A university group flies one small satellite of the 50 kg class a year, to train students and to try new hardware in space. It rides beside a larger satellite to a low polar orbit. There 63% of each turn is sunlit, the Sun stands 22.5° off the orbit's plane, and the inside can cool to −20 °C.

Aboard go a bought radiation monitor, a precision magnetometer and a thermal switch that must see open space, about 1 kg together. The group also wants to fly a reaction wheel of its own build. Once closed, the satellite must still be charged and tested from outside.

It is a premium one-off: reliability comes before cost. The maker is a small spacecraft workshop. Like others in the trade, it can call on machining, moulding, casting, composites, printing, sheet work and electronics suppliers.

| Need | Target or limit |
|---|---|
| Size over the launcher's face, with aerials | 500 × 500 mm, 800 mm high |
| Mass after release | 60 kg at most |
| Mass centre | within 10 mm of the bolt circle's axis |
| Launcher's face | 18 M6 bolts, evenly on a 298 mm circle |
| Launch load | 15 g on the whole; 30 g on light outside parts; 50 g on separate units up to 0.2 kg |
| Hoisting | from above, slings within 30° of upright, twice the weight |
| Supply | 24 V; 20 W on average, also with hot, two-year-old cells |
| Without sunlight | 10 h at full load |
| Attitude | 1 rad/s about the long axis, other turning damped |
| Wheel experiment | 0.02 N m, peak 0.04; 5,000 rpm; 0.15 N m s |
| Radio | 1 W on 400 and 437 MHz |
| On the launcher | unpowered, even after one fault |

## Design

**What the launch asks**

At 15 g, 50 kg pushes with 7.4 kN. Sideways, with the mass centre taken 320 mm above the launcher's face, that is 2.4 kN m. The worst of 18 bolts then sees 4 × 2.4 kN m / (18 × 0.298 m) = 1.8 kN. A stainless M6 yields near 9 kN, so the launcher's bolt circle is ample. The harder questions are sunlight, room and access.

**Sunlight sets the outside**

| Question | Chosen | Loses, and why |
|---|---|---|
| Panels | fixed on four sides and the top | Folding panels add hinges and latches that can jam, for power we don't need |
| Columns of cells | four, at 96 mm pitch | Five span 483 mm, and the satellite becomes about 509 mm wide |
| Structure | four decks in a box of skins | A central tube on the 298 mm circle leaves 51 mm outside it, and the 224 × 226 mm electronics box has a 318 mm diagonal |
| Attitude | three magnetic rods | Thrusters need fuel; wheels alone can't shed momentum |

A string has ten cells, in two modules 242 and 262 mm long. With their wires they fill a face 545 mm high, which sets the frame's height. Four strings of 0.5 A at 19 V give 38 W from one face. A turning box shows 4/π of a face on average, so 38 × 1.27 × cos 22.5° × 0.63 = 28 W. Losses and glancing light leave an estimated 25 W.

**Filling a battery from hot panels**

Hot and aged, ten cells work best at an estimated 20.6 V, but the battery charges to 24.5 V. Twelve cells would give 24.7 V, which the diodes bring under the battery again, and they would raise the satellite to 800 mm. So a step-up converter on the power card holds the panels at 19 V and lifts that to the battery. The price is some lost power when the panels are cool.

The battery has 24 cells, six in series by four: 24 × 3.6 V × 4.5 Ah = 389 Wh. With 20 W of load and 2.5 W for the heater, that lasts 17 h, or 13 h once a cell has failed open. Three in parallel would then last 9 h and miss the target. The cells are bonded into two holders clamped between pillars, so the welded straps carry no load. Thermal washers and a foil heater guard them against a cold deck.

Steel bolts straight through those washers would carry 5 W past them, and with a bare cover the battery would lose 7.5 W. So a second washer lies under each bolt's head, polyimide tape keeps the shanks off the base, and aluminium foil tape covers the base and the cover. A blanket wouldn't fit the 1 mm between the cover and a magnetic rod's clamp. With the cells at 10 °C and the deck at −20 °C, the twelve washers pass 12 × 0.3 W/mK × 63 mm² / 5 mm × 30 K = 1.4 W. The foil, 0.13 m² with an emissivity of 0.05, radiates 0.9 W, and the wires take an estimated 0.2 W: 2.5 W in all. In use the cells make an estimated 0.6 W of heat, which holds them some 7 K above the deck.

**Four decks, each with its own threads**

The decks are 400 mm square. The battery and two rods lie at the bottom, the electronics in the middle, the experiments above, and the aerials and the thermal switch's radiator on top, where it sees open space.

The upper decks are 15 mm thick, because a blind M4 thread takes a 12 mm hole. The base is 20 mm: its M6 ring threads take 16 mm and would break through 15. Pockets leave a 3 mm skin and 4 mm ribs at 46 mm pitch, and most equipment bolts to the crossings. The middle deck sees 1,300 N. If its ribs carried that one way only, each would bear 1,300 × 46 / 8 = 7.5 N m, or 32 MPa in a section of 232 mm³. Five cells of each deck stay unpocketed at the left rear, to pull the mass centre toward the axis.

Four corner angles join the decks, and four 3 mm closure panels make the frame stiff in shear. Sideways, one panel carries 3.7 kN: over 400 × 1.5 mm that is 6 MPa.

**Turning without fuel**

A 15 A m² rod in a field of 20 to 45 µT gives 0.3 to 0.7 mN m. The body's inertia is about 50 × (0.4² + 0.4²) / 12 = 1.3 kg m², so 1 rad/s takes some 70 minutes of full torque. In practice it takes longer, as the field must lie the right way.

The wheel's steel flywheel is 70 mm across, with most of its mass in the rim. Its inertia is about 0.31 × 10⁻³ kg m², which at 524 rad/s stores 0.16 N m s. The bought frameless motor gives 0.1 N m against a peak of 0.04, so it drives directly, without a reducer. Two 608 bearings carry the rotor. At 15 g its 0.46 kg pulls with 68 N. A wave spring preloads the bearings to 107 N, so the balls stay seated without a launch lock.

**Dead until release**

A bought motorised ring pair joins the satellite to the launcher. Two plunger switches beside it each hold one of two transistors in series off. One may fail and the bus stays dead. The charge limiter is fed ahead of them and stays live, so that panels in the light can't overcharge the battery. An arming plug, fitted last, keeps the battery apart until then. Next to it a 25-way socket serves charging and tests.

**Cards, cables and aerials**

Nine cards stand in one box on a common motherboard. Each is screwed to a rail under the lid and a post behind the front, which hold it and take its heat. Cables run in clips along the decks and pass between them through lined windows.

Four rods, fed in quadrature, serve both radio frequencies. They stand 146 mm over the deck, short of the quarter wave of 172 to 187 mm, so each has a matching board. A rod sees 9 N, 60 mm above its insulator: 25 MPa in 6 mm of brass.

**One a year, so no tooling**

| Pieces | Material | Process and what it asks |
|---|---|---|
| Decks, solar plates, torquer clamps and plate | 7075-T6 | milled; pocket corners to suit a cutter |
| Closure panels, box floor, sides and front | 6061-T6 | milled |
| Corner angles, card rails and posts | 6061-T6 | sawn stock, drilled in a jig |
| Box rear and lid, battery base, module carriers | 6061-T6 | laser-cut, flat |
| Battery cover, service plate, splitter bracket | 5052-H32 | laser-cut and bent; open corners |
| Wheel base, housing, cap | 6061-T6 | turned; spigots centre them |
| Shaft, flywheel, rotor hub | 303 stainless | turned; shaft journals ground |
| Spacer bars, washers, cell holders, liners, bushes, aerial mounts | phenolic laminate | laser-cut, milled or turned |
| Aerial insulators; rods | acetal; brass | turned |
| Cards | FR4 | etched and soldered |

Cells, magnetic rods, ring, motor, bearings, sensors and connectors are bought.

**Building it up on its ring**

The base deck is bolted to the upper ring and stands on it. Rods, battery and sockets go on, then the corner angles. Each further deck comes down between the angles, already fitted out, with 0.1 mm of play a side, and lands on four set screws. The harness is plugged in before the closure panels go on; solar panels follow. To get inside, one face costs 20 solar screws and 34 panel screws. The electronics box comes out forward between the angles, which stand 340 mm apart, but its plugs and rear bolts need the rear face open too.

**Check against the brief**

| Target | Verdict |
|---|---|
| 500 × 500 × 800 mm | met: 440 × 440 × 718 mm, over terminals, arming plug and aerials |
| 60 kg | met by estimate: 50 kg |
| Mass centre within 10 mm | to be tested by weighing |
| Launcher's face | met: the lower ring has 18 holes for M6 evenly on 298 mm, with 1.8 of 9 kN on the worst bolt |
| Launch loads | bolts, ribs, panels and aerials have wide margin: 1.8 of 9 kN, 32 of some 500 MPa, 6 of some 160 MPa in shear, and 25 of at least 120 MPa; at 50 g the aerials' splitter pulls 85 N × 80 / 46 = 148 N on a pair of M4, which yields near 8 kN. Vibration and the ring's rating: to be tested |
| Hoisting | met with three eyes on bosses on the top deck: the rear M6 sees about 2.2 of its 9 kN, with the eye 30 mm over its boss, and that eye, rated for 100 kg, takes 50 / cos 30° = 58 kg |
| 20 W | met by calculation, with an estimated 25 W; at −20 °C the battery's heater raises the need to 20 + 2.5 = 22.5 W, which leaves a tenth in hand; to be tested with hot panels |
| 10 h without sunlight | met with new cells: 17 h. The 10 h take 225 Wh, or 58% of the rated capacity; what cold, two-year-old cells still hold from 24.5 V is to be tested |
| −20 °C | met by calculation: the battery loses 2.5 W, and the heater gives 12 W at 24 V and still 6.8 W on a low battery, at 18 V. The price is that a hot battery cools more slowly; to be tested, cold and hot |
| Attitude | torque suffices; damping to be tested |
| Wheel | torque and 0.16 N m s met by calculation; speed and grease life to be tested |
| Radio | to be tested: aerials are trimmed on the finished satellite |
| Unpowered after one fault | missed in part: the bus stays dead, but the charge limiter draws an estimated 1.5 mA from the battery. Two more transistors in series, one on each switch, must keep the panels off the converter and the battery until release; the limiter can then be fed behind the main pair |
| Charging and tests when closed | met: through the 25-way socket 2 A refill the 18 Ah in some 9 h, with the arming plug in, and data lines reach the computer. Tests come before the launcher's ring presses the switches |
| Cost | not costed |

The weak spots are the short aerials, the many screws, and the laminate and acetal, which must be baked and checked for outgassing.

One change isn't in the model below yet, and it holds up its release: the power card's circuit must be revised, then tested with lit panels, each switch failed in turn, and an empty battery after release.

design.py (build123d, millimetres) builds the pieces and their assembly, and ends with product, the parts list, where each made piece names the folder of its shop programs. Part 1 of 4:

FILE: design.py
"""A 50 kg microsatellite of four trays, four corner angles, four closure panels and five solar panels."""

import math

from build123d import *


# ---- Threads and screws
PITCH = {2.5: 0.45, 3: 0.5, 4: 0.7, 6: 1, 8: 1}
CLEAR = {2.5: 2.9, 3: 3.4, 4: 4.5, 6: 6.6}
SINK = 2.24  # ISO 10642 head, in diameters
GRIP = {3: 9, 4: 8.5, 6: 11}  # how far a screw enters a blind thread
LEAD_IN = 0.5
EDGE_BREAK = 0.3  # on the open edges of the panels, the carriers and the base tray; it isn't drawn

# ---- Frame; heights count from the underside of the base tray
FRAME, FRAME_H = 400, 545
HALF = FRAME / 2
POST_LEG, POST_WALL = 30, 5
POST_SCREW_U = 180
BASE_T, TRAY_T = 20, 15
DECK_A, DECK_B, DECK_C, DECK_D = BASE_T, 127, 277, 519
RIM_LEVELS = [BASE_T / 2, *(deck - TRAY_T / 2 for deck in (DECK_B, DECK_C, DECK_D))]
RIM_SCREW_U = [-130, -65, 0, 65, 130]
GRID, RIB, POCKET_R, SKIN = 46, 4, 10, 3  # pockets under the decks; equipment bolts to the rib crossings
POCKET = GRID - RIB
CELLS = [(i - 3.5) * GRID for i in range(8)]
BOSS_WALL = 2.5  # a pocket is left out where it would come nearer to a screw hole
TRIM_CELLS = [(x, y) for x in CELLS[:2] for y in CELLS[-2:]] + [(CELLS[2], CELLS[-1])]  # left solid, to bring the mass centre within 10 of the ring's axis
REBATE_R, TRAY_CORNER_R = 3.5, 2
DECK_PLAY, DECK_LEAD_IN = 0.1, 1  # the upper trays slide down between the angles with this play a side, on a chamfer
SEAT_U, SEAT_LEVELS = 177, [deck - TRAY_T - 2 for deck in (DECK_B, DECK_C, DECK_D)]  # M4 set screws in the angles, on which those trays land
# Three swivel eyes M6 of 100 kg, which come off before flight, stand on bosses that end above the panels and turn freely there; the slings lean by SLING_ANGLE at most
HOIST_Y, HOIST_D, HOIST_H, SLING_ANGLE = 189, 20, FRAME_H - DECK_D + 1, 30
HOIST_POINTS = [(-2 * GRID, -HOIST_Y), (2 * GRID, -HOIST_Y), (-12, HOIST_Y)]
WAY_D, GROMMET_BORE, GROMMET_LIP = 12, 8, 2  # cable hole in the top deck
BUSH_D, BUSH_BORE, BUSH_L, BUSH_HEAD_D, BUSH_HEAD = 8, 6, 7, 10, 2  # line the longer cable holes, in a tray from both sides

# ---- Closure panels; u runs across a face from its middle, v upward
PANEL_T = 3
PANEL_POCKET, PANEL_POCKET_R, PANEL_RIB, PANEL_BORDER = 1.5, 12, 24, 34  # shallow pockets in the inner face
PANEL_STRIPS = 4  # thin upright ribs part each half of a bay into so many pockets, whose floors then span under 30 times their thickness
EDGE_PITCH = 72
PANEL_SCREW_U, PANEL_SCREW_V = 185, [64 + EDGE_PITCH * k for k in range(7)]
SOLAR_SCREW_U, SOLAR_SCREW_V = 190, [28 + EDGE_PITCH * k for k in range(8)]
BAR_L, BAR_W, BAR_V = 80, 10, [66, 204, 330, 452]
CLINCH_HOLE = 5.4

# ---- Solar panels
STAND_OFF, WASHER_D = 5, 10
SOLAR_W, SOLAR_T = 414, 2.5
MODULE_PITCH, LOWER_ROW_V, UPPER_ROW_V = 96, 141, 387
MODULE_U = [(k - 1.5) * MODULE_PITCH for k in range(4)]
WIRE_SLOT, TOP_WIRE_V, BOTTOM_WIRE_V, SLOT_U, BACK_LEAD_V = (30, 6), 535, 13, 153, 500
CARRIER_W, CARRIER_L, DIODE_END, CARRIER_T = 82, 242, 20, 1.5
LUG_R, LUG_X, LUG_Y = 4, 45.5, 10
CARRIER_HOLES = [(-LUG_X, LUG_Y), (LUG_X, -LUG_Y), (-35, -114), (35, 114)]
CELL_W, CELL_H, CELL_CROP, CELL_T, CELL_PITCH = 80, 40, 12, 0.5, 41
CELL_Y = [(k - 2) * CELL_PITCH for k in range(5)]
CELL_BED_T, INTERCONNECT_T = 0.2, 0.2
TERMINAL_D, TERMINAL_POST_D, TERMINAL_H, TERMINAL_WIRE = 15, 12, 8, 4.5
PLUS_AT, MINUS_AT, OUTPUT_AT = (-12, 113), (26, -113), (22, 130)
TOP_MODULE_X, TOP_MODULE_Y = [(k - 1.5) * 2 * GRID for k in range(4)], -52
TOP_PLATE_W, TOP_PLATE_Y = 372, (-174, 71, 91)  # front edge, rear edge behind the short and the long modules
TOP_BARS = [(x * GRID, y * GRID) for x in (-2, 2) for y in (-3, 0)]

# ---- Separation ring: motorised band with 18 bolts on a 298 mm circle (11.732 inch)
RING_H, RING_PCD, RING_BOLTS, RING_FLANGE, RING_OUT, RING_WALL = 53, 298, 18, 5, 157, 135
RING_HOLES = [(RING_PCD / 2 * math.cos(a), RING_PCD / 2 * math.sin(a)) for a in (math.radians(5 + 360 * k / RING_BOLTS) for k in range(RING_BOLTS))]
# The rings are keyed to each other, and the upper one is bolted on with its keyway at a mark under the base tray, so the switches meet their pads
RING_KEY_W, RING_KEY_TOP, RING_MARK, MARK_D = 8, 36, (RING_OUT + 4, 0), 3
# All that hangs under the base tray ends above the upper ring's skirt, on which the satellite can stand
SWITCHES, SWITCH_THREAD, SWITCH_BODY, SWITCH_REACH = [(3 * GRID, -2 * GRID), (-3 * GRID, 2 * GRID)], 8, 12, 17
SWITCH_STROKE, SWITCH_OVERTRAVEL, SWITCH_HEX, SWITCH_NUT_H = 3, 1.5, 5, 4

# ---- Magnetic torquers
ROD_D, ROD_L, ROD_BOX = 26, 210, (76, 20, 5)
CLAMP_AXIS, CLAMP_L, CLAMP_W, CLAMP_EAR, CLAMP_WALL, CLAMP_SLIT = 31, 56, 16, 8, 5, 1.5
CLAMP_BORE = ROD_D + 0.1  # as it lies open
X_ROD, X_CLAMPS = (80, -3.5 * GRID), [22, 3 * GRID]
Y_ROD, Y_CLAMPS = (-2.5 * GRID, -1.5 * GRID), [-3 * GRID, 0]
Z_ROD_Y, Z_ROD_MID, Z_CLAMPS = -1.5 * GRID, 127, [74, 174]
TORQUER_PLATE_Y, TORQUER_PLATE_T, TORQUER_PLATE_SCREWS = (-155, -13), 4, [-100, -28]
TORQUER_PLATE_FOOT = DECK_A + 1  # the plate hangs on the two inner trays, clear of the base

# ---- Battery: 6 x 4 lithium-ion cells of 4.5 Ah
BATTERY_AT = (0, GRID)
LI_D, LI_H, LI_PITCH, LI_CAP_D, LI_CAP_H = 33, 60, 36, 14, 1
LI_X, LI_Y = [(k - 1.5) * LI_PITCH for k in range(4)], [(k - 2.5) * LI_PITCH for k in range(6)]
BATTERY_W, BATTERY_L, BATTERY_BASE_T, COVER_T, COVER_R = 172, 232, 4, 2, 2
# Each lug lies between two thermal washers. The foil tape on base and cover, and the polyimide tape round the bolts' shanks, aren't drawn
BATTERY_LUGS, BATTERY_LUG_R = [(x * GRID, y * GRID) for x in (-2, 2) for y in (-2, 0, 2)], 7
PILLARS, PILLAR_D = [(x, y * LI_PITCH) for x in (-69, 69) for y in (-2, 0, 2)], 8
LINER_T, STRAP_T, STRAP_W, STRAP_L, STRAP_TAB, HOLDER_T = 1, 0.3, 20, 120, 20, 3
HOLDER_W, HOLDER_L, HOLDER_SPACER, CELL_RING_T = 152, 222, 7, 0.8
PACK_H = 63  # the cells are bonded into two holders, which are clamped between pillars and spacers: the straps carry no load
HOLDER_Z = [HOLDER_SPACER, PACK_H - HOLDER_SPACER - HOLDER_T]
PILLAR_H = PACK_H - 2 * (HOLDER_SPACER + HOLDER_T)
COVER_H = PACK_H + COVER_T - 0.5
BATTERY_SOCKET = (-LI_PITCH, 30)  # along the cover's right wall, and under its top
# The heater is a foil strip, woven between the holders round every cell and bonded to each. The thermostat is bonded to the bare side of the first cell.
HEATER_W, HEATER_T, HEATER_Z, CELL_GLUE = 25, 0.3, PACK_H / 2, 0.05
THERMOSTAT_D, THERMOSTAT_H, THERMOSTAT_ANGLE = 16, 8, -45
PROTECTION, PROTECTION_AT = (5, 50, 24), (79.5, LI_PITCH)

# ---- D connectors (IEC 60807-3): flange length, jack post spacing, shell length
D9, D25 = (31, 25, 17), (53, 47, 39)
D_WIDE, D_SHELL, D_WALL, JACK_POST, JACK_GRIP, PLUG_L = 12.5, 8, 2, 4.5, 3, 40
D_SHELL_L, D_OPENING = 6, (4.8, 11.4, 3.4)  # mated flanges stand 6.5 apart; the rear-mount opening, 20.5 or 42.5 x 11.4, lets the plug's shell into the wall
SMA_D, SMA_PITCH, SMA_NUT_H = 6.35, 0.706, 1.6  # SMA thread 1/4-36

# ---- Electronics box, with Eurocards 220 x 100
BOX_AT, BOX_W, BOX_D, BOX_H = (33, -79), 224, 226, 130
FLOOR_T, SIDE_T, FRONT_T, REAR_T, LID_T = 8, 8, 6, D_WALL, 3
WALL_H, SIDE_L = BOX_H - FLOOR_T - LID_T, BOX_D - FRONT_T - REAR_T
SIDE_X, SIDE_Y = (BOX_W - SIDE_T) / 2, (FRONT_T - REAR_T) / 2
SIDE_SCREW_Y, SIDE_SCREW_Z = [-80, 0, 80], [20, WALL_H / 2, WALL_H - 20]
SIDE_POCKET, SIDE_POCKET_PITCH, SIDE_POCKET_DEPTH, SIDE_POCKET_R = (43, 89), 47, 6, 6  # ribbed side walls
# Two bolts from below at the front and two lugs at the rear: the box comes out between the corner angles
BOX_BOLTS, BOX_LUGS, BOX_LUG_R = [(x * GRID, -3 * GRID) for x in (-1, 2)], [(x * GRID, GRID) for x in (-1, 2)], 7
CARD_L, CARD_H, PCB_T, CARD_PITCH, CARD_GROOVE = 220, 100, 1.6, 16, 3
GROOVE_W, GROOVE_DEPTH = 1.9, CARD_GROOVE + 0.6
FRONT_CARDS = [-7 + CARD_PITCH * k for k in range(7)]
CARDS = {"Power card": [-95], "Radio card": [-53], "Computer card": FRONT_CARDS[:1], "Acquisition card": FRONT_CARDS[1:4:2],
         "Distribution card": FRONT_CARDS[2:5:2], "Wheel card": FRONT_CARDS[5:6], "Torquer card": FRONT_CARDS[6:]}
CARD_X = [x for row in CARDS.values() for x in row]
FRONT_SLOT_W, FRONT_SLOTS = 9, [(23, 30), (93, 42)]  # middle and length of the two rows of slots
UPPER_SOCKET_V, LOWER_SOCKET_V = 66, 20
# The flanges of the D sockets and the SMA socket's shoulder lie in the rear wall's inner face, this far from the card's front edge.
CARD_REACH = (CARD_L + BOX_D) / 2 - REAR_T
D_PIN_BACK, D_LOCK_BACK, D_BODY_BACK, SMA_BACK = 13.14, 11.72, 14.9, 5.07  # from there to an angled D socket's pin 1, its two board locks and its back, and to the SMA's pin
D_LOCK_HOLE = 3.2
SOCKET_AXIS, SMA_AT = PCB_T + D_WIDE / 2, (CARD_REACH - SMA_BACK, UPPER_SOCKET_V)
BUS_PITCH, BUS_PINS, BUS_SOCKET_H = 2.54, 20, 8.5  # 2 x 20 bus connectors at 2.54 mm
BUS_AXIS = PCB_T + BUS_PITCH
MOTHER_L, MOTHER_W, MOTHER_SPACER = 204, 84, 7
MOTHER_HOLES = [(x, y) for x in (-96, -32, 32, 96) for y in (-35, 35)]
MOTHER_Z = FLOOR_T + MOTHER_SPACER
HEADER_DROP, HEADER_H, HEADER_GAP = 1.3, 7.5, 0.2  # the header's face lies below the card's edge, and just clear of its socket, since the lid sets the card's height
CARD_Z = MOTHER_Z + PCB_T + BUS_SOCKET_H + HEADER_GAP + HEADER_DROP
# Each card is screwed to a rail under the lid and to a post behind the front, which hold it through the launch and take its heat
# The post is set in a gauge, CARD_REACH - CARD_GROOVE from the sockets' flanges, before its screws are tightened: the jack posts then draw no pin aside.
RAIL_W, RAIL_T, RAIL_L, CARD_POST_L = 10, 6, 188, 96
RAIL_AT, CARD_POST_AT = (CARD_L / 2, BOX_H - LID_T - CARD_Z - RAIL_W / 2), (CARD_GROOVE + RAIL_W / 2, 52)
RAIL_CARD_SCREWS, RAIL_WALL_SCREWS, POST_CARD_SCREWS = [-80, 0, 80], [-50, 50], [-36, 36]
FRONT_SCREW_Z = [48, 63]  # two rows of screws between the rows of slots

# ---- Reaction wheel
WHEEL_AT, WHEEL_D, WHEEL_H, WHEEL_FLANGE_D = (-GRID, 0), 80, 82, 104
WHEEL_BASE_T, WHEEL_FLANGE_T, WHEEL_ROOM_D, WHEEL_BOSS_D = 6, 4, 74, 30
BEARING_ID, BEARING_OD, BEARING_W, LOWER_BEARING_Z, UPPER_BEARING_Z = 8, 22, 7, 10, 38  # 608 ball bearings
# Their preload, 107 N, bears the 0.46 kg rotor up to 23 g, so that the balls stay seated through the launch.
WAVE_OD, WAVE_ID, WAVE_T, WAVE_TURNS, WAVE_H, WAVE_FREE = 21.6, 16, 0.3, 2, 1.9, 2.7
WAVE_PRESS = 0.2
SHOULDER_D, LIP_D, LIP_T = 10, 19, 2
FLYWHEEL_D, FLYWHEEL_ID, FLYWHEEL_H, WEB_T, WEB_Z, WEB_PCD = 70, 54, 24, 4, 31, 18
SHAFT_FLANGE_D, SHAFT_FLANGE_T = 26, 5
RIM_Z, RIM_GAP = WEB_Z + WEB_T - FLYWHEEL_H, 1
WHEEL_SPIGOT = RIM_Z - RIM_GAP - WHEEL_BASE_T
FRAMELESS_MOTOR_OD = 40  # stator's outer diameter
FRAMELESS_MOTOR_STACK = 8  # length of the lamination stack
FRAMELESS_MOTOR_LEN = 15.2  # stator's length over both end windings
FRAMELESS_MOTOR_GAP_D = 25.5  # stator's inner diameter
FRAMELESS_MOTOR_GAP = 0.4  # air gap between rotor and stator
FRAMELESS_MOTOR_BORE = 17  # rotor's bore
FRAMELESS_MOTOR_RIM = 1.5  # bare rim on the stack's end faces, outside the windings
FRAMELESS_MOTOR_SLOTS = 12  # stator slots
FRAMELESS_MOTOR_POLES = 14  # rotor poles
FRAMELESS_MOTOR_HALL = 3  # Hall sensors, hung from a board over the upper windings down to the rotor's magnets
FRAMELESS_MOTOR_BOARD = 2.5  # height that the sensor board adds at +z
FRAMELESS_MOTOR_WIRE = 1.2  # phase lead's outer diameter
STATOR_D, STATOR_H, ROTOR_BORE = FRAMELESS_MOTOR_OD, FRAMELESS_MOTOR_STACK, FRAMELESS_MOTOR_BORE
STATOR_Z, ROTOR_H = 52, STATOR_H + 4
ROTOR_Z = STATOR_Z - (ROTOR_H - STATOR_H) / 2
HUB_BORE, HUB_COLLAR_D, HUB_COLLAR_T, HUB_CROWN, HUB_GRIP, LEAD_R = 7, 20, 1.5, 3, 4.5, 16.3
LEAD_ROOM_D, CAP_T, CAP_SPIGOT, CAP_PCD, CAP_GRIP, WHEEL_WAY_Z = 66, 3, 2, 73, 5, 72
SNUG, SLIP, BOND = 0.02, 0.04, 0.05  # play on a diameter
CONTACT_GRIP = 0.02

# ---- Experiments and sensors
MONITOR_AT, MONITOR, MONITOR_SOCKET_Y = (0, -3 * GRID), (78, 84, 42), 18
MAGNETOMETERS, MAGNETOMETER = [(GRID, 2 * GRID), (-2 * GRID, 2 * GRID)], (76, 40, 42)
FLUXGATE_AT, FLUXGATE_D, FLUXGATE_H = (3.5 * GRID, -GRID / 2), 55, 80
FOOT_T, UNIT_SOCKET_Z = 4, 14
TILE_PITCH, TILE, TILE_T, TILE_COLUMNS, TILE_ROWS = 30.5, 30, 0.2, 5, 4
RADIATOR_AT, RADIATOR_T, RADIATOR_BORDER = (102, 135), 4, 2.5
TILES = [((i - (TILE_COLUMNS - 1) / 2) * TILE_PITCH, (j - (TILE_ROWS - 1) / 2) * TILE_PITCH) for i in range(TILE_COLUMNS) for j in range(TILE_ROWS)
         if (i, j) not in ((1, 0), (3, 0), (2, 1), (TILE_COLUMNS - 1, TILE_ROWS - 1))]
PIERCED_TILE, TILE_HOLES = (0, -TILE_PITCH / 2), [(x, y) for x in (-8, 8) for y in (-9, 0, 9)]  # six M2.5 threads under the middle mirror; they take a test heater
STANDOFFS, STANDOFF_D = [(x * GRID, y * GRID) for x in (1, 3) for y in (2, 4)], 10
STANDOFF_H = FRAME_H - DECK_D - RADIATOR_T
HEAT_SWITCH_AT = (2 * GRID, 3 * GRID)
SADDLE, GAP_PAD_T, GAP_PAD_SQUEEZE = (70, 30), 2, 0.4  # a soft pad, squeezed by a fifth, takes the heat from the switch's saddle to the radiator
# The sun sensors sit on the ends of two opposite corner angles, with their cells out beyond the solar plates; sizes count from the angle's heel
SUN_OUT, SUN_IN, SUN_H, SUN_RELIEF, SUN_CORNER = 11, 15, 15, 1, 6
SUN_CELL, SUN_CELL_AT, SUN_CELL_Z, SUN_BORE, SUN_WAY = 12, -4, 8, 5, 3  # the ways are potted with silicone round the leads, which is not drawn
SUN_SCREWS, SUN_GRIP = [(10, POST_WALL / 2), (POST_WALL / 2, 10)], 5
SUN_TOP_WAY, SUN_BOTTOM_WAY = (-188.5, -188.5), (177, 177)

# ---- Antennas for 400 and 437 MHz: the rods are shorter than a quarter wave, and a board under each matches it to 50 ohm
ANTENNAS = [(x, y) for x in (-160, 160) for y in (-4 * GRID, 4 * GRID)]
ANTENNA_D, ANTENNA_L, ANTENNA_SEAT, ANTENNA_GRIP = 6, 120, 20, 5.5  # the rod stands in its insulator at full section
MOUNT_L, MOUNT_W, MOUNT_H, MOUNT_SCREW = 32, 18, 17, 11
INSULATOR_D, INSULATOR_H, INSULATOR_PLAY, NOSE_D, NOSE_L, NOSE_THREAD = 12, 26, 0.1, 10, TRAY_T + 2.5, 10
FLANGE_D, FLANGE_FLATS, FLANGE_T = 16, 14, 3  # the insulator's flange lies in a groove under the mount, and can neither lift nor turn
FEED_NUT_AF, FEED_NUT_H, FEED_GAP, EARTH_OFFSET = 5.5, 2.4, 3, 12
NUT_SLOT_W, NUT_SEAT = FEED_NUT_AF + 0.1, TRAY_T + FEED_GAP - FEED_NUT_H  # the feed nut lies in a slot of the insulator's nose and cannot turn
MATCH_X, MATCH_W, CORE_PAD, BRAID_PAD = (-6, 31), 18, 21, 26  # the matching board, from its feed screw toward the earth screw
EARTH_POINTS = [(x, y - math.copysign(EARTH_OFFSET, y)) for x, y in ANTENNAS]
SPLITTER, SPLITTER_Y, SPLITTER_DROP, SPLITTER_SCREW_X, SPLITTER_PORTS = (90, 20, 50), -152, 80, 35, [-33, -11, 11, 33]
BRACKET_W, BRACKET_T, BRACKET_H, BRACKET_R = 116, 2, 100, 2  # a channel with two gussets
BRACKET_DEEP, BRACKET_FOOT, BRACKET_TIP = 72, 21, 16
BRACKET_BOLTS = [(x * GRID, y * GRID) for x in (-1, 1) for y in (-3, -2)]

# ---- Harness fittings
# The arming socket (9 ways) and the ground socket (25 ways) face outward under the base's right edge.
SERVICE_WINDOW, SERVICE_X, SERVICE_Y, SERVICE_H, SERVICE_FOOT, SERVICE_R = (3.5 * GRID, 2.5 * GRID), 176, (44, 140), 22, 22, 2
SERVICE_AXIS, ARMING_Y, GROUND_Y, SERVICE_SCREWS = 13.7, 120, 75, [(190, 54), (190, 118)]
WINDOW_B, WINDOW_C = (3.5 * GRID, 1.5 * GRID), (3.5 * GRID, 2.5 * GRID)
# Each of these three windows has a bonded liner with rounded mouths, and a tie on the liner's wall holds the bundle in it.
WINDOW_BORE, WINDOW_LINER_L, WINDOW_MOUTH_R, WINDOW_GLUE = 37, BASE_T, 1.5, 0.1
HEAT_SWITCH_WAY = (GRID / 2, 2.5 * GRID)
# The solar panels plug in on the outside: the side panels under the base's edges, the top panel on the top deck.
LEAD_U, RECEPTACLE_Y, TOP_RECEPTACLE_AT = 3.5 * GRID, -163, (-2.5 * GRID, 163)
RECEPTACLE, RECEPTACLE_AXIS, RECEPTACLE_SCREWS, RECEPTACLE_WAY, PANEL_PLUG = (20, 20, 15), 8, [(-15, 0), (15, 0)], 19, (18, 20, 12)
# Every unit without a D socket has a short lead with a round plug that passes the bushes. Sizes count from the screw of its socket.
LEAD_AXIS, LEAD_BACK, LEAD_MOUTH, LEAD_END, LEAD_PLUG_D, LEAD_LUG_T = 6.2, 5, 19, 31, 5.5, 1.5
# rib crossing that takes the screw, and the heading from the plug to the harness
LEADS_A = {"X torquer": (2, -3, 0), "Y torquer": (-1, -2, 0), "switch 1": (4, 1, 90), "switch 2": (0, 4, 0), "ground socket": (4, 2, -90)}
LEADS_UNDER_B = {"panel 1": (3, -2, 90), "panel 2": (3, 2, -90), "panel 3": (-2, 2, 0), "panel 4": (-3, -2, 90), "lower sun": (4, 2, -90)}
LEADS_B = {"Z torquer": (4, 1, 90)}
LEADS_C = {"wheel phases": (2, 0, 0), "wheel Hall": (2, -1, 0)}
LEADS_UNDER_D = {"top panel": (-1, 4, 0), "upper sun": (-4, -2, 90), "thermal switch": (2, 2, 0)}
# P-clips: bundle, width and thickness of the band, screw hole
CLIP, TRUNK_CLIP, CLIP_REACH, CLIP_GAP = (10, 10, 1.2, 4.4), (12, 10, 1.2, 4.4), 8, 0.2
CLIP_D, CLIP_T, TRUNK_D = CLIP[0], CLIP[2], TRUNK_CLIP[0]
# rib crossing that takes the screw, and the angle from the cable to the screw
CLIPS_A = [(3, -1, 0), (3, 0, 0), (0, -2, 90), (1, -2, 90), (-2, 4, 90), (2, 4, 90)]
CLIPS_UNDER_B = [(-2, -1, 0), (-2, 1, 0), (-1, 2, 90), (1, 2, 90), (2, 2, 90), (3, 0, 180)]
CLIPS_B, CLIPS_UNDER_C = [(i, 3, 90) for i in (3, 2, 1, -1)], [(i, 3, 90) for i in (2, 1, 0)]  # the two trunks behind the box
CLIPS_C = [(2, -2, 180), (2, 1, 180), (-1, 4, 90), (0, 4, 90), (2, 4, 90)]
CLIPS_UNDER_D = [(-4, 1, 180), (-2, 3, 90), (0, 3, 90), (2, 3, 90), (-3, -1, 0), (-3, 1, 0), (3, -1, 180), (3, 1, 180), (-4, -1, 180), (4, -1, 0)]
# Ties on bonded bases, by the bundle that they are drawn round. A bundle that doesn't fill its tie or clip is wrapped in tape there, which isn't drawn
TIES = {"Wire tie": 3, "Branch tie": 6, "Bundle tie": 9, "Trunk tie": TRUNK_D}
TIE_BASE, TIE_SADDLE, TIE_W, TIE_T, TIE_HEAD = (12, 12, 1.5), (8, 6, 4), 3.6, 1, 4.5
TIE_SEAT = TIE_SADDLE[2]
RISER_C_Y, DROP_Y, DROP_TIES = 120, 177, [325, 395, 465]  # the top deck's cables come down the rear right angle to the payload tray's window
BUNDLE_R = 16  # bend radius of a bundle's middle

UP = (Align.CENTER, Align.CENTER, Align.MIN)
DOWN = (Align.CENTER, Align.CENTER, Align.MAX)
QUARTERS = (0, 90, 180, 270)


def square(half):
    return [(x, y) for x in (-half, half) for y in (-half, half)]


def diagonal(half):
    return [(-half, half), (half, -half)]


def about(centre, points):
    return [(centre[0] + x, centre[1] + y) for x, y in points]


def circle_of(radius, count, start=0):
    return [(radius * math.cos(a), radius * math.sin(a)) for a in (math.radians(start + 360 * k / count) for k in range(count))]


def crossings(clips):
    return [(i * GRID, j * GRID) for i, j, _ in clips]


def thread_depths(d, grip=None):
    """Depth of the thread and of the drilled hole under a screw that enters by grip."""
    grip = grip or GRIP[d]
    return grip + 2 * PITCH[d], grip + 5 * PITCH[d]


def tapped_hole(d, grip=None):
    thread, drilled = thread_depths(d, grip)
    Cylinder(d / 2, thread, align=DOWN, mode=Mode.SUBTRACT)
    Cylinder((d - PITCH[d]) / 2, drilled, align=DOWN, mode=Mode.SUBTRACT)


def sunk_hole(d, depth):
    cone = (SINK * d - CLEAR[d]) / 2
    Cone(CLEAR[d] / 2, SINK * d / 2, cone, align=DOWN, mode=Mode.SUBTRACT)
    Cylinder(CLEAR[d] / 2, depth, align=DOWN, mode=Mode.SUBTRACT)


def holes(d, points):
    """Round holes in the sketch that is being drawn."""
    with Locations(*points):
        Circle(d / 2, mode=Mode.SUBTRACT)


def half_section(*points):
    """The half section of a turned piece, from (diameter, z) corners."""
    with BuildSketch(Plane.XZ) as section:
        Polygon(*[(d / 2, z) for d, z in points], align=None)
    return section.sketch


def d_shape(size, grow=0.0):
    """The outline of a D connector's shell."""
    with BuildSketch() as shape:
        Trapezoid(size[2] + 2 * grow, D_SHELL + 2 * grow, 80)
        fillet(shape.vertices(), 2 + grow)
    return shape.sketch


def d_cutout(size):
    """A wall's opening for a D connector and its jack posts."""
    with BuildSketch() as opening:
        Trapezoid(size[2] + D_OPENING[0], D_OPENING[1], 80)
        fillet(opening.vertices(), D_OPENING[2])
        SlotCenterToCenter(size[1], 3.1)
    return opening.sketch


D9_SHAPE, D25_SHAPE, D9_RECESS = d_shape(D9), d_shape(D25), d_shape(D9, 1)
D9_CUTOUT, D25_CUTOUT = d_cutout(D9), d_cutout(D25)


# ======== Frame

def rim_planes(level):
    return [Rot(0, 0, a) * Plane((0, -HALF, level), x_dir=(1, 0, 0), z_dir=(0, -1, 0)).location for a in QUARTERS]


def tray_layout(thick, top=(), under=(), through=(), tapped_through=(), windows=(), ways=(), marks=(), rebate=False, play=DECK_PLAY):
    """A tray's features. top, under: (thread, places) of blind holes; through: (diameter, places); windows: cells cut right through; marks: dimples underneath."""
    screws = [(p, d) for d, points in (*top, *under, *through, *tapped_through) for p in points]
    straight = POCKET / 2 - POCKET_R

    def clear(cell):
        return all(math.hypot(max(abs(x - cell[0]) - straight, 0), max(abs(y - cell[1]) - straight, 0)) - POCKET_R >= d / 2 + BOSS_WALL for (x, y), d in screws)

    pockets = [(x, y) for y in CELLS for x in CELLS if (x, y) not in (*windows, *TRIM_CELLS) and clear((x, y))]
    return dict(thick=thick, top=top, under=under, through=through, tapped_through=tapped_through, windows=windows, ways=ways, marks=marks, rebate=rebate, play=play,
                pockets=pockets)


def rim_holes(layout):
    """The M4 holes in a tray's rims: the place of each mouth, and how far its screw enters."""
    found = []
    for side, rim in enumerate(rim_planes(layout["thick"] / 2)):
        plate = layout["rebate"] and side == 1
        for u in RIM_SCREW_U:
            back = TORQUER_PLATE_T if plate and TORQUER_PLATE_Y[0] < u < TORQUER_PLATE_Y[1] else 0
            found.append((rim * Pos(u, 0, -back), 12 - PANEL_T - back))
        found += [(rim * Pos(u, 0, -POST_WALL - layout["play"]), 12 - POST_WALL) for u in (-POST_SCREW_U, POST_SCREW_U)]
        if plate:
            found += [(rim * Pos(u, 0, -TORQUER_PLATE_T), 12 - TORQUER_PLATE_T) for u in TORQUER_PLATE_SCREWS]
    return found


CLAMP_BOLTS_A = [(x, X_ROD[1] + s * GRID / 2) for x in X_CLAMPS for s in (-1, 1)] + [(Y_ROD[0] + s * GRID / 2, y) for y in Y_CLAMPS for s in (-1, 1)]
WHEEL_BOLTS, WHEEL_SCREWS = circle_of(GRID, 4), circle_of(GRID, 4, 45)
LUG_PAIR = [(-GRID, 0), (GRID, 0)]
UNIT_BOLTS = about(MONITOR_AT, square(GRID)) + about(FLUXGATE_AT, diagonal(GRID / 2)) + [p for at in MAGNETOMETERS for p in about(at, LUG_PAIR)]
MOUNT_HOLES = [(-MOUNT_SCREW, 0), (MOUNT_SCREW, 0)]
RECEPTACLES = [*(Rot(0, 0, a) * Pos(LEAD_U, RECEPTACLE_Y) * Rot(0, 180, 0) for a in QUARTERS), Pos(*TOP_RECEPTACLE_AT, DECK_D)]
RECEPTACLE_HOLES = [[tuple((place * Pos(p)).position)[:2] for place in some for p in RECEPTACLE_SCREWS] for some in (RECEPTACLES[:4], RECEPTACLES[4:])]
PANEL_WAYS = [tuple((place * Pos(0, RECEPTACLE_WAY)).position)[:2] for place in RECEPTACLES]
BASE_WAYS, TOP_WAYS = [SUN_BOTTOM_WAY, *PANEL_WAYS[:4]], [SUN_TOP_WAY, PANEL_WAYS[4]]

BASE_TRAY = tray_layout(
    BASE_T, top=[(4, CLAMP_BOLTS_A + about(BATTERY_AT, BATTERY_LUGS) + crossings([*CLIPS_A, *LEADS_A.values()]))],
    under=[(6, RING_HOLES), (4, SERVICE_SCREWS), (3, RECEPTACLE_HOLES[0])], through=[(BUSH_D, BASE_WAYS)],
    tapped_through=[(SWITCH_THREAD, SWITCHES)], windows=[SERVICE_WINDOW], marks=[RING_MARK], play=0)
MIDDLE_TRAY = tray_layout(
    TRAY_T, top=[(4, BOX_LUGS + crossings([*CLIPS_B, *LEADS_B.values()]))], under=[(4, crossings([*CLIPS_UNDER_B, *LEADS_UNDER_B.values()]))],
    through=[(CLEAR[4], BOX_BOLTS)], windows=[WINDOW_B, (CELLS[-1], Z_ROD_Y)], rebate=True)
PAYLOAD_TRAY = tray_layout(
    TRAY_T, top=[(4, about(WHEEL_AT, WHEEL_BOLTS) + UNIT_BOLTS + crossings([*CLIPS_C, *LEADS_C.values()]))], under=[(4, crossings(CLIPS_UNDER_C))],
    windows=[WINDOW_C], rebate=True)
TOP_TRAY = tray_layout(
    TRAY_T, top=[(4, TOP_BARS + about(HEAT_SWITCH_AT, LUG_PAIR)), (3, [p for at in ANTENNAS for p in about(at, MOUNT_HOLES)] + RECEPTACLE_HOLES[1])],
    under=[(4, BRACKET_BOLTS + crossings([*CLIPS_UNDER_D, *LEADS_UNDER_D.values()])), (3, EARTH_POINTS)],
    through=[(CLEAR[3], STANDOFFS), (BUSH_D, TOP_WAYS), (NOSE_D, ANTENNAS), (CLEAR[6], HOIST_POINTS)], ways=[HEAT_SWITCH_WAY])


def tray(layout):
    thick, rebate = layout["thick"], POST_WALL + layout["play"]
    with BuildPart() as part:
        with BuildSketch() as plan:
            Rectangle(FRAME, FRAME)
            with Locations(*square(HALF)):  # rebates, so that the corner angles lie flush
                RectangleRounded(2 * (POST_LEG + REBATE_R), 2 * rebate, REBATE_R, mode=Mode.SUBTRACT)
                RectangleRounded(2 * rebate, 2 * (POST_LEG + REBATE_R), REBATE_R, mode=Mode.SUBTRACT)
            fillet([v for v in plan.vertices() if abs(abs(v.X) - abs(v.Y)) < 0.01], TRAY_CORNER_R)
            if layout["rebate"]:
                with Locations((HALF, sum(TORQUER_PLATE_Y) / 2)):
                    RectangleRounded(2 * TORQUER_PLATE_T, TORQUER_PLATE_Y[1] - TORQUER_PLATE_Y[0] + 2 * REBATE_R, REBATE_R, mode=Mode.SUBTRACT)
            if layout["windows"]:
                with Locations(*layout["windows"]):
                    RectangleRounded(POCKET, POCKET, POCKET_R, mode=Mode.SUBTRACT)
            for d, points in (*layout["through"], *layout["tapped_through"]):
                holes(d, points)
            if layout["ways"]:
                holes(WAY_D, layout["ways"])
        extrude(amount=thick)
        if layout["play"]:
            foot = part.faces().sort_by(Axis.Z)[0].outer_wire().edges()
            chamfer([e for e in foot if all(HALF - POST_LEG - REBATE_R - 0.01 < abs(v) < HALF - 0.01 for v in tuple(e.center())[:2])], DECK_LEAD_IN)
        with BuildSketch():
            with Locations(*layout["pockets"]):
                RectangleRounded(POCKET, POCKET, POCKET_R)
        extrude(amount=thick - SKIN, mode=Mode.SUBTRACT)
        for d, points in layout["top"]:
            with Locations(*[(x, y, thick) for x, y in points]):
                tapped_hole(d)
        for d, points in layout["under"]:
            with Locations(*[Pos(x, y) * Rot(180, 0, 0) for x, y in points]):
                tapped_hole(d)
        for mark in layout["marks"]:
            with Locations(mark):
                Cone(MARK_D / 2, 0, MARK_D / 2, align=UP, mode=Mode.SUBTRACT)
        mouths = rim_holes(layout)
        for depth in {grip for _, grip in mouths}:
            with Locations(*[place for place, grip in mouths if grip == depth]):
                tapped_hole(4, depth)
    return part.part


def make_base_tray():
    return tray(BASE_TRAY)


def make_middle_tray():
    return tray(MIDDLE_TRAY)


def make_payload_tray():
    return tray(PAYLOAD_TRAY)


def make_top_tray():
    return tray(TOP_TRAY)


def make_hoist_boss():
    """Tapped right through: its bolt enters from below and the eye from above."""
    with BuildPart() as boss:
        Cylinder(HOIST_D / 2, HOIST_H, align=UP)
        chamfer(boss.edges().filter_by(GeomType.CIRCLE), LEAD_IN)
        Hole(6 / 2)
    return boss.part


def post_places(u, heights):
    """Places on the outer faces of both legs of a corner angle."""
    return [p for v in heights for p in (Plane((HALF - u, 0, v), z_dir=(0, -1, 0)).location, Plane((0, HALF - u, v), z_dir=(-1, 0, 0)).location)]


POST_SUNK = post_places(POST_SCREW_U, RIM_LEVELS)
POST_SEATS = post_places(SEAT_U, SEAT_LEVELS)[::2]
POST_TAPPED = post_places(PANEL_SCREW_U, PANEL_SCREW_V) + post_places(SOLAR_SCREW_U, SOLAR_SCREW_V) + POST_SEATS
POST_END_HOLES = [place for x, y in SUN_SCREWS for place in (Pos(x, y, FRAME_H), Pos(x, y) * Rot(180, 0, 0))]


def make_corner_angle():
    with BuildPart() as post:
        Box(POST_LEG, POST_WALL, FRAME_H, align=Align.MIN)
        Box(POST_WALL, POST_LEG, FRAME_H, align=Align.MIN)
        with Locations(*POST_SUNK):
            sunk_hole(4, POST_WALL)
        with Locations(*POST_TAPPED):
            Cylinder(2, POST_WALL, align=DOWN, mode=Mode.SUBTRACT)
        with Locations(*POST_END_HOLES):
            tapped_hole(2.5, SUN_GRIP)
    return post.part


RIM_HOLES = [(u, v) for v in RIM_LEVELS for u in RIM_SCREW_U]
EDGE_HOLES = [(u, v) for u in (-PANEL_SCREW_U, PANEL_SCREW_U) for v in PANEL_SCREW_V]
SOLAR_HOLES = [(u, v) for u in (-SOLAR_SCREW_U, SOLAR_SCREW_U) for v in SOLAR_SCREW_V]
BAR_HOLES = [(0, v) for v in BAR_V]
PANEL_POCKET_W = (HALF - PANEL_BORDER - PANEL_RIB / 2 + RIB) / PANEL_STRIPS - RIB
PANEL_POCKET_U = sorted(s * ((PANEL_RIB + PANEL_POCKET_W) / 2 + k * (PANEL_POCKET_W + RIB)) for s in (-1, 1) for k in range(PANEL_STRIPS))
# middle and height of each pocket
PANEL_POCKETS = [(u, (low + high) / 2, high - low - PANEL_RIB) for low, high in zip(RIM_LEVELS, RIM_LEVELS[1:]) for u in PANEL_POCKET_U]


def make_closure_panel():
    with BuildPart() as panel:
        with BuildSketch():
            RectangleRounded(FRAME, FRAME_H, 2, align=(Align.CENTER, Align.MIN))
            holes(CLEAR[4], RIM_HOLES + EDGE_HOLES + SOLAR_HOLES)
            holes(CLINCH_HOLE, BAR_HOLES)
        extrude(amount=PANEL_T)
        with BuildSketch():
            for u, v, high in PANEL_POCKETS:
                with Locations((u, v)):
                    RectangleRounded(PANEL_POCKET_W, high, PANEL_POCKET_R)
        extrude(amount=PANEL_POCKET, mode=Mode.SUBTRACT)
    return panel.part


# ======== Solar panels

def make_spacer_bar():
    with BuildPart() as bar:
        with BuildSketch():
            RectangleRounded(BAR_W, BAR_L, 2)
            holes(CLEAR[4], [(0, 0)])
        extrude(amount=STAND_OFF)
    return bar.part


def make_thermal_washer():
    with BuildPart() as washer:
        Cylinder(WASHER_D / 2, STAND_OFF, align=UP)
        Hole(CLEAR[4] / 2)
    return washer.part


SIDE_SHORT, SIDE_LONG = [Pos(u, LOWER_ROW_V) for u in MODULE_U], [Pos(u, UPPER_ROW_V) for u in MODULE_U]
TOP_LONG, TOP_SHORT = [Pos(x, TOP_MODULE_Y) for x in TOP_MODULE_X[:2]], [Pos(x, TOP_MODULE_Y) * Rot(0, 0, 180) for x in TOP_MODULE_X[2:]]


def module_holes(modules):
    return [tuple((m * Pos(p)).position)[:2] for m in modules for p in CARRIER_HOLES]


SIDE_MODULE_HOLES, TOP_MODULE_HOLES = module_holes(SIDE_SHORT + SIDE_LONG), module_holes(TOP_SHORT + TOP_LONG)
WIRE_SLOTS = [(-SLOT_U, TOP_WIRE_V), (SLOT_U, BOTTOM_WIRE_V)]


def make_solar_plate():
    with BuildPart() as plate:
        with BuildSketch():
            RectangleRounded(SOLAR_W, FRAME_H, 2, align=(Align.CENTER, Align.MIN))
            holes(CLEAR[4], SOLAR_HOLES + BAR_HOLES)
            holes(2.5, SIDE_MODULE_HOLES)
            with Locations(*WIRE_SLOTS):
                SlotOverall(*WIRE_SLOT, mode=Mode.SUBTRACT)  # the leads pass to the back here, over polyimide tape that isn't drawn
        extrude(amount=SOLAR_T)
    return plate.part


def make_top_solar_plate():
    front, short, long = TOP_PLATE_Y
    with BuildPart() as plate:
        with BuildSketch() as plan:
            with Locations((0, front)):
                Rectangle(TOP_PLATE_W, short - front, align=(Align.CENTER, Align.MIN))
                Rectangle(TOP_PLATE_W / 2, long - front, align=(Align.MAX, Align.MIN))
            fillet([v for v in plan.vertices() if abs(v.X) < 0.01 and abs(v.Y - short) < 0.01], 7)
            fillet([v for v in plan.vertices() if abs(v.X) > 10 or v.Y > long - 0.01], 2)
            holes(CLEAR[4], TOP_BARS)
            holes(2.5, TOP_MODULE_HOLES)
        extrude(amount=SOLAR_T)
    return plate.part


def carrier(extra):
    with BuildPart() as part:
        with BuildSketch():
            with Locations((0, extra / 2)):
                RectangleRounded(CARRIER_W, CARRIER_L + extra, 2)
            for x, y in CARRIER_HOLES[:2]:  # side lugs, staggered to pass the neighbour's
                with Locations((x - math.copysign(LUG_R, x), y)):
                    SlotCenterToCenter(2 * LUG_R, 2 * LUG_R)
            holes(CLEAR[2.5], CARRIER_HOLES)
        extrude(amount=CARRIER_T)
    return part.part


def make_short_carrier():
    return carrier(0)


def make_long_carrier():
    return carrier(DIODE_END)


def cell_outlines():
    with BuildSketch() as cell:
        Rectangle(CELL_W, CELL_H)
        chamfer(cell.vertices().group_by(Axis.Y)[0], CELL_CROP)
    with BuildSketch() as row:
        with Locations(*[(0, y) for y in CELL_Y]):
            add(cell.sketch)
    return row.sketch


def string_outline():
    """The ground that a string covers, with a tab to each terminal."""
    with BuildSketch() as outline:
        Rectangle(CELL_W - 4, 5 * CELL_PITCH + 3)
        for x, y in (PLUS_AT, MINUS_AT):
            with Locations((x, y - math.copysign(TERMINAL_D / 2, y))):
                Rectangle(6, 8)
        holes(TERMINAL_D, [PLUS_AT, MINUS_AT])
    return outline.sketch


def make_cell_bed():
    """The silicone film that bonds the string to its carrier; with the anodic film under it, it insulates the cells."""
    outline = string_outline()
    with BuildPart() as bed:
        extrude(outline, CELL_BED_T)
    return bed.part


def make_solar_cells():
    """Five triple-junction cells under cover glass, each with two cropped corners."""
    row = cell_outlines()
    with BuildPart() as cells:
        with BuildSketch(Plane.XY.offset(CELL_BED_T)):
            add(row)
        extrude(amount=CELL_T - CELL_BED_T)
    return cells.part


def make_cell_conductors():
    """Six separate pieces of silver: two end bars, and an interconnect in each gap, which joins one cell's front to the next one's back; their laps are left off."""
    outline, row = string_outline(), cell_outlines()
    with BuildPart() as foil:
        with BuildSketch(Plane.XY.offset(CELL_BED_T)):
            add(outline)
            add(row, mode=Mode.SUBTRACT)
        extrude(amount=INTERCONNECT_T)
    return foil.part


def make_terminal():
    with BuildPart() as terminal:
        revolve(half_section((0, 0), (TERMINAL_D, 0), (TERMINAL_D, 2), (TERMINAL_POST_D, 2), (TERMINAL_POST_D, TERMINAL_H - 1.5), (TERMINAL_POST_D - 3, TERMINAL_H), (0, TERMINAL_H)), Axis.Z)
    return terminal.part


def make_blocking_diode():
    """A diode on a small board, whose tracks reach the string's terminal and the output terminal."""
    with BuildPart() as diode:
        with BuildSketch():
            Polygon((-39, 109), (PLUS_AT[0], 109), (PLUS_AT[0], 117), (-25, 117), (-25, 133), (OUTPUT_AT[0], 133), (OUTPUT_AT[0], 139), (-39, 139), align=None)
            holes(TERMINAL_D, [PLUS_AT, OUTPUT_AT])
        extrude(amount=1)
        with Locations((-32, 125, 1)):
            Box(9, 16, 4, align=UP)
    return diode.part


# ======== Torquers

def make_torquer():
    with BuildPart() as rod:
        Cylinder(ROD_D / 2, ROD_L, rotation=(0, 90, 0))
        chamfer(rod.edges().filter_by(GeomType.CIRCLE), 1)
    return rod.part


def make_torquer_box():
    with BuildPart() as box:
        with Locations((0, 0, ROD_D / 2 + ROD_BOX[2])):
            Box(ROD_BOX[0], ROD_BOX[1], 2 * ROD_BOX[2], align=DOWN)
        Cylinder(ROD_D / 2, ROD_L, rotation=(0, 90, 0), mode=Mode.SUBTRACT)
    return box.part


CLAMP_HOLES = [(x, CLAMP_AXIS + CLAMP_EAR, 0) for x in (-GRID / 2, GRID / 2)]


def clamp_outline():
    with BuildSketch() as outline:
        RectangleRounded(CLAMP_L, CLAMP_AXIS + CLAMP_EAR, 2, align=(Align.CENTER, Align.MIN))
        with Locations((0, CLAMP_AXIS)):
            Circle(ROD_D / 2 + CLAMP_WALL)
        fillet([v for v in outline.vertices() if abs(v.Y - CLAMP_AXIS - CLAMP_EAR) < 0.01 and abs(v.X) < GRID / 2], 3.2)
    return outline.sketch

def make_torquer_clamp():
    """Drawn lying: x across the rod, y up from the foot, z along the rod."""
    outline = clamp_outline()
    with BuildPart() as clamp:
        with BuildSketch():
            add(outline)
            with Locations((0, CLAMP_AXIS)):
                Circle(CLAMP_BORE / 2, mode=Mode.SUBTRACT)
                Rectangle(CLAMP_L, CLAMP_SLIT, align=(Align.MIN, Align.CENTER), mode=Mode.SUBTRACT)  # one bolt draws this slit shut
        extrude(amount=CLAMP_W / 2, both=True)
        with Locations(*[Pos(at) * Rot(-90, 0, 0) for at in CLAMP_HOLES]):
            Hole(CLEAR[4] / 2)
    return clamp.part


PLATE_FIXINGS = [(u, v) for u in TORQUER_PLATE_SCREWS for v in RIM_LEVELS[1:3]]
PLATE_CLAMP_HOLES = [(Z_ROD_Y + s * GRID / 2, v) for v in Z_CLAMPS for s in (-1, 1)]
PLATE_PASSING = [(u, v) for u, v in RIM_HOLES if TORQUER_PLATE_Y[0] < u < TORQUER_PLATE_Y[1] and v in RIM_LEVELS[1:3]]


def make_torquer_plate():
    with BuildPart() as plate:
        with BuildSketch():
            with Locations((TORQUER_PLATE_Y[0], TORQUER_PLATE_FOOT)):
                RectangleRounded(TORQUER_PLATE_Y[1] - TORQUER_PLATE_Y[0], DECK_C - TORQUER_PLATE_FOOT, 2, align=Align.MIN)
            holes(CLEAR[4], PLATE_PASSING)
        extrude(amount=TORQUER_PLATE_T)
        with Locations(*[(u, v, TORQUER_PLATE_T) for u, v in PLATE_FIXINGS + PLATE_CLAMP_HOLES]):
            sunk_hole(4, TORQUER_PLATE_T)
    return plate.part


# ======== Battery

def make_battery_base():
    with BuildPart() as base:
        with BuildSketch():
            RectangleRounded(BATTERY_W, BATTERY_L, 4)
            for x, y in BATTERY_LUGS:
                with Locations((x - math.copysign(BATTERY_LUG_R, x), y)):
                    SlotCenterToCenter(2 * BATTERY_LUG_R, 2 * BATTERY_LUG_R)
            holes(CLEAR[4], BATTERY_LUGS + PILLARS)
        extrude(amount=BATTERY_BASE_T)
    return base.part


def make_battery_pillar():
    with BuildPart() as pillar:
        Cylinder(PILLAR_D / 2, PILLAR_H, align=UP)
        chamfer(pillar.edges().filter_by(GeomType.CIRCLE), LEAD_IN)
        with Locations(Pos(0, 0, PILLAR_H), Rot(180, 0, 0)):
            tapped_hole(4)
    return pillar.part


def make_battery_liner():
    with BuildPart() as liner:
        with BuildSketch():
            RectangleRounded(HOLDER_W + 12, HOLDER_L, 4)
            holes(PILLAR_D + 0.3, PILLARS)
        extrude(amount=LINER_T)
    return liner.part


def make_cell_holder():
    with BuildPart() as holder:
        with BuildSketch():
            RectangleRounded(HOLDER_W, HOLDER_L, 4)
            holes(LI_D + 0.3, [(x, y) for x in LI_X for y in LI_Y])
            holes(CLEAR[4], PILLARS)
        extrude(amount=HOLDER_T)
    return holder.part


def make_battery_cell():
    """The cap on top is its plus pole."""
    with BuildPart() as cell:
        add(can(LI_D, LI_H - LI_CAP_H))
        Cylinder(LI_CAP_D / 2, LI_H, align=UP)
    return cell.part


def make_series_strap():
    with BuildPart() as strap:
        with BuildSketch():
            RectangleRounded(STRAP_L, LI_PITCH + STRAP_W, 4)
            with GridLocations(LI_PITCH, 0, 3, 1):
                SlotOverall(LI_PITCH, 8, rotation=90, mode=Mode.SUBTRACT)  # relief against heat strain
        extrude(amount=STRAP_T)
    return strap.part


def make_end_strap():
    with BuildPart() as strap:
        with BuildSketch():
            with Locations((STRAP_TAB / 2, 0)):
                RectangleRounded(STRAP_L + STRAP_TAB, STRAP_W, 4)
        extrude(amount=STRAP_T)
    return strap.part


# the cells in the heater's order, to and fro along the columns, and the way it turns round each: 1 to the left, -1 to the right
WEAVE = [(Vector(x, y), (-1) ** (row + 1)) for column, x in enumerate(LI_X[::-1]) for row, y in list(enumerate(LI_Y))[::(-1) ** column]]
WEAVE_R = LI_D / 2 + CELL_GLUE + HEATER_T / 2
WEAVE_SLANT = math.degrees(math.acos(2 * WEAVE_R / LI_PITCH))
HEATER_ENDS = [WEAVE[k][0] + Vector(0, -WEAVE_R).rotate(Axis.Z, turn) for k, turn in ((0, -WEAVE_SLANT), (-1, WEAVE_SLANT))]  # both leads leave at the first row


def make_battery_heater():
    """Arcs round the cells, and a straight from each to the next."""
    straights = []
    for (a, hand), (b, next_hand) in zip(WEAVE, WEAVE[1:]):
        radial = (b - a).normalized().rotate(Axis.Z, -hand * (90 if hand == next_hand else WEAVE_SLANT)) * WEAVE_R
        straights.append((a + radial, b + radial * hand * next_hand))
    starts, ends = [HEATER_ENDS[0], *(end for _, end in straights)], [*(start for start, _ in straights), HEATER_ENDS[1]]
    with BuildPart() as heater:
        with BuildSketch():
            with BuildLine():
                for (_, hand), start, end in zip(WEAVE, starts, ends):
                    RadiusArc(start, end, -hand * WEAVE_R)
                for start, end in straights:
                    Line(start, end)
            trace(line_width=HEATER_T)
        extrude(amount=HEATER_W / 2, both=True)
    return heater.part


def make_thermostat():
    """Its insulating foot is hollowed to the cell; its origin lies on the cell's axis, which runs along y."""
    with BuildPart() as thermostat:
        with Locations((0, 0, LI_D / 2 + THERMOSTAT_H)):
            Cylinder(THERMOSTAT_D / 2, LI_D / 2, align=DOWN)
        chamfer(thermostat.edges().sort_by(Axis.Z)[-1], 1.5)
        Cylinder(LI_D / 2 + CELL_GLUE, LI_H, rotation=(90, 0, 0), mode=Mode.SUBTRACT)
    return thermostat.part


COVER_BEND = COVER_R + COVER_T
COVER_SOCKET = Plane((BATTERY_W / 2, BATTERY_SOCKET[0], -BATTERY_SOCKET[1]), x_dir=(0, 1, 0), z_dir=(1, 0, 0))


def make_battery_cover():
    """A folded tray, open downward, with its top face at z = 0."""
    with BuildPart() as cover:
        for plane, across, along in ((Plane.XZ, BATTERY_W, BATTERY_L), (Plane.YZ, BATTERY_L, BATTERY_W)):
            with BuildSketch(plane):
                RectangleRounded(across, 2 * COVER_H, COVER_BEND, align=(Align.CENTER, Align.MAX))
                with Locations((0, -COVER_T)):
                    RectangleRounded(across - 2 * COVER_T, 2 * COVER_H, COVER_R, align=(Align.CENTER, Align.MAX), mode=Mode.SUBTRACT)
                Rectangle(across, COVER_H, align=(Align.CENTER, Align.MAX), mode=Mode.INTERSECT)
            extrude(amount=along / 2 - COVER_BEND, both=True)
        with Locations(*PILLARS):
            Hole(CLEAR[4] / 2)
        with BuildSketch(COVER_SOCKET):
            add(D9_CUTOUT)
        extrude(amount=-COVER_T, mode=Mode.SUBTRACT)
    return cover.part


def can(d, high, edge=0.5):
    with BuildPart() as part:
        Cylinder(d / 2, high, align=UP)
        chamfer(part.edges().filter_by(GeomType.CIRCLE), edge)
    return part.part


def block(*size):
    with BuildPart() as part:
        Box(*size, align=UP)
    return part.part


# ======== Connectors; z = 0 is the outer face of the wall that carries the socket

def d_socket(size, shape):
    with BuildPart() as socket:
        with Locations((0, 0, -D_WALL)):
            Box(size[0], D_WIDE, 7, align=DOWN)
            with GridLocations(size[1], 0, 2, 1):
                Cylinder(1.5, 7, align=DOWN, mode=Mode.SUBTRACT)
        with BuildSketch(Plane.XY.offset(-D_WALL)):
            add(shape)
        extrude(amount=D_SHELL_L)
    return socket.part


def angled_d_socket(size, shape):
    """Its body lies on the card, toward +y, and two soldered board locks take the plug's forces off its pins."""
    with BuildPart() as socket:
        add(d_socket(size, shape))
        with Locations((0, 0, -D_WALL)):
            Box(size[1] - 6, D_WIDE, D_BODY_BACK, align=DOWN)
        with Locations((0, D_WIDE / 2, -D_WALL)):
            Box(size[0], 2.5, D_BODY_BACK, align=(Align.CENTER, Align.MAX, Align.MAX))
        with Locations(Pos(0, D_WIDE / 2, -D_WALL - D_LOCK_BACK) * Rot(-90, 0, 0)), GridLocations(size[1], 0, 2, 1):
            Cylinder(D_LOCK_HOLE / 2 - 0.1, PCB_T + 1, align=UP)
    return socket.part


def d_plug(size, thumbscrews=False):
    """A plug in its backshell, with two captive jack screws."""
    shell, hollow = d_shape(size, 0.6), d_shape(size, 0.1)
    with BuildPart() as plug:
        with BuildSketch(Plane.XZ):
            Polygon((-size[0] / 2, JACK_POST), (size[0] / 2, JACK_POST), (size[0] / 2, 12), (size[1] / 2 - 3, 12), (size[1] / 2 - 3, PLUG_L - 3), (size[1] / 2 - 5, PLUG_L),
                    (5 - size[1] / 2, PLUG_L), (3 - size[1] / 2, PLUG_L - 3), (3 - size[1] / 2, 12), (-size[0] / 2, 12), align=None)
        extrude(amount=7.5, both=True)
        with BuildSketch(Plane.XY.offset(JACK_POST)):
            add(shell)
            add(hollow, mode=Mode.SUBTRACT)
        extrude(amount=-D_SHELL_L)
        with Locations(*[(s * size[1] / 2, 0, JACK_POST) for s in (-1, 1)]):
            Cylinder(1.5, JACK_GRIP, align=DOWN)
            Cylinder(2.3, 11, align=UP)
            if thumbscrews:
                Cylinder(1.5, PLUG_L - JACK_POST, align=UP)
                with Locations((0, 0, PLUG_L - JACK_POST - 2)):
                    Cylinder(3.5, 6, align=UP)
    return plug.part


def unit_socket(plane):
    """The D9 socket of a bought unit, with its jack posts."""
    with Locations(plane):
        with GridLocations(D9[1], 0, 2, 1):
            Cylinder(2.7, JACK_POST, align=UP)
            with Locations((0, 0, JACK_POST)):
                Cylinder(1.5, 3.5, align=DOWN, mode=Mode.SUBTRACT)
    extrude(plane.location * D9_RECESS, D_WALL, dir=-plane.z_dir, mode=Mode.SUBTRACT)
    extrude(plane.offset(-D_WALL).location * D9_SHAPE, D_SHELL_L, dir=plane.z_dir)


def make_jack_post():
    with BuildPart() as post:
        with BuildSketch():
            RegularPolygon(4.75 / 2, 6, major_radius=False, rotation=30)
        extrude(amount=JACK_POST)
        Cylinder(1.5, 6, align=DOWN)
        with Locations((0, 0, JACK_POST)):
            Cylinder(1.5, 3.5, align=DOWN, mode=Mode.SUBTRACT)
    return post.part


def make_sma_socket():
    with BuildPart() as socket:
        with Locations((0, 0, -D_WALL)):
            Box(D_WIDE, D_WIDE, 9, align=DOWN)
            Cylinder(SMA_D / 2, D_WALL + 8, align=UP)
    return socket.part


def make_sma_plug():
    with BuildPart() as plug:
        with BuildSketch(Plane.XY.offset(3)):
            RegularPolygon(4, 6, major_radius=False)
        extrude(amount=8)
        with Locations((0, 0, 11)):
            Cylinder(2.3, 9, align=UP)
        Cylinder(SMA_D / 2, 8, align=UP, mode=Mode.SUBTRACT)
    return plug.part


def make_bus_socket():
    with BuildPart() as socket:
        Box(2 * BUS_PITCH, BUS_PINS * BUS_PITCH, BUS_SOCKET_H, align=UP)
        with Locations((0, 0, BUS_SOCKET_H)):
            Box(3, (BUS_PINS - 1) * BUS_PITCH, 6.5, align=DOWN, mode=Mode.SUBTRACT)  # the rows of contacts
    return socket.part


def make_bus_header():
    with BuildPart() as header:
        Box(2 * BUS_PITCH, BUS_PINS * BUS_PITCH, HEADER_H, align=UP)
        Box(3 + CONTACT_GRIP, (BUS_PINS - 1) * BUS_PITCH, 6, align=DOWN)
    return header.part


def make_panel_receptacle():
    """Stands on its flange, between two screws; the plug comes from -y."""
    with BuildPart() as receptacle:
        Box(*RECEPTACLE, align=UP)
        with BuildSketch():
            SlotCenterToCenter(2 * RECEPTACLE_SCREWS[1][0], 9)
            holes(CLEAR[3], RECEPTACLE_SCREWS)
        extrude(amount=FOOT_T)
        with Locations((0, -RECEPTACLE[1] / 2, RECEPTACLE_AXIS)):
            Box(14, 16, 8, mode=Mode.SUBTRACT)
    return receptacle.part


def make_panel_plug():
    with BuildPart() as plug:
        with Locations((0, -RECEPTACLE[1] / 2, RECEPTACLE_AXIS)):
            Box(14 + CONTACT_GRIP, 16, 8 + CONTACT_GRIP)
            Box(*PANEL_PLUG, align=(Align.CENTER, Align.MAX, Align.CENTER))
    return plug.part


LEAD_FACE = Plane((-LEAD_MOUTH, 0, LEAD_AXIS), z_dir=(-1, 0, 0))


def make_lead_socket():
    """Its origin is the screw hole, which lies in line with the plug; the plug comes from -x."""
    with BuildPart() as socket:
        with BuildSketch():
            with Locations((-LEAD_BACK / 2, 0)):
                SlotCenterToCenter(LEAD_BACK, 8)
            holes(CLEAR[4], [(0, 0)])
        extrude(amount=LEAD_LUG_T)
        with Locations((-LEAD_BACK, 0, 0)):
            Box(LEAD_MOUTH - LEAD_BACK, 8, LEAD_AXIS + 4, align=(Align.MAX, Align.CENTER, Align.MIN))
        with Locations(LEAD_FACE):
            Cylinder(2, 6.5, align=DOWN, mode=Mode.SUBTRACT)
    return socket.part


def make_lead_plug():
    with BuildPart() as plug:
        with Locations(LEAD_FACE):
            Cylinder(LEAD_PLUG_D / 2, LEAD_END - LEAD_MOUTH, align=UP)
            Cylinder(2 + CONTACT_GRIP / 2, 6, align=DOWN)
    return plug.part
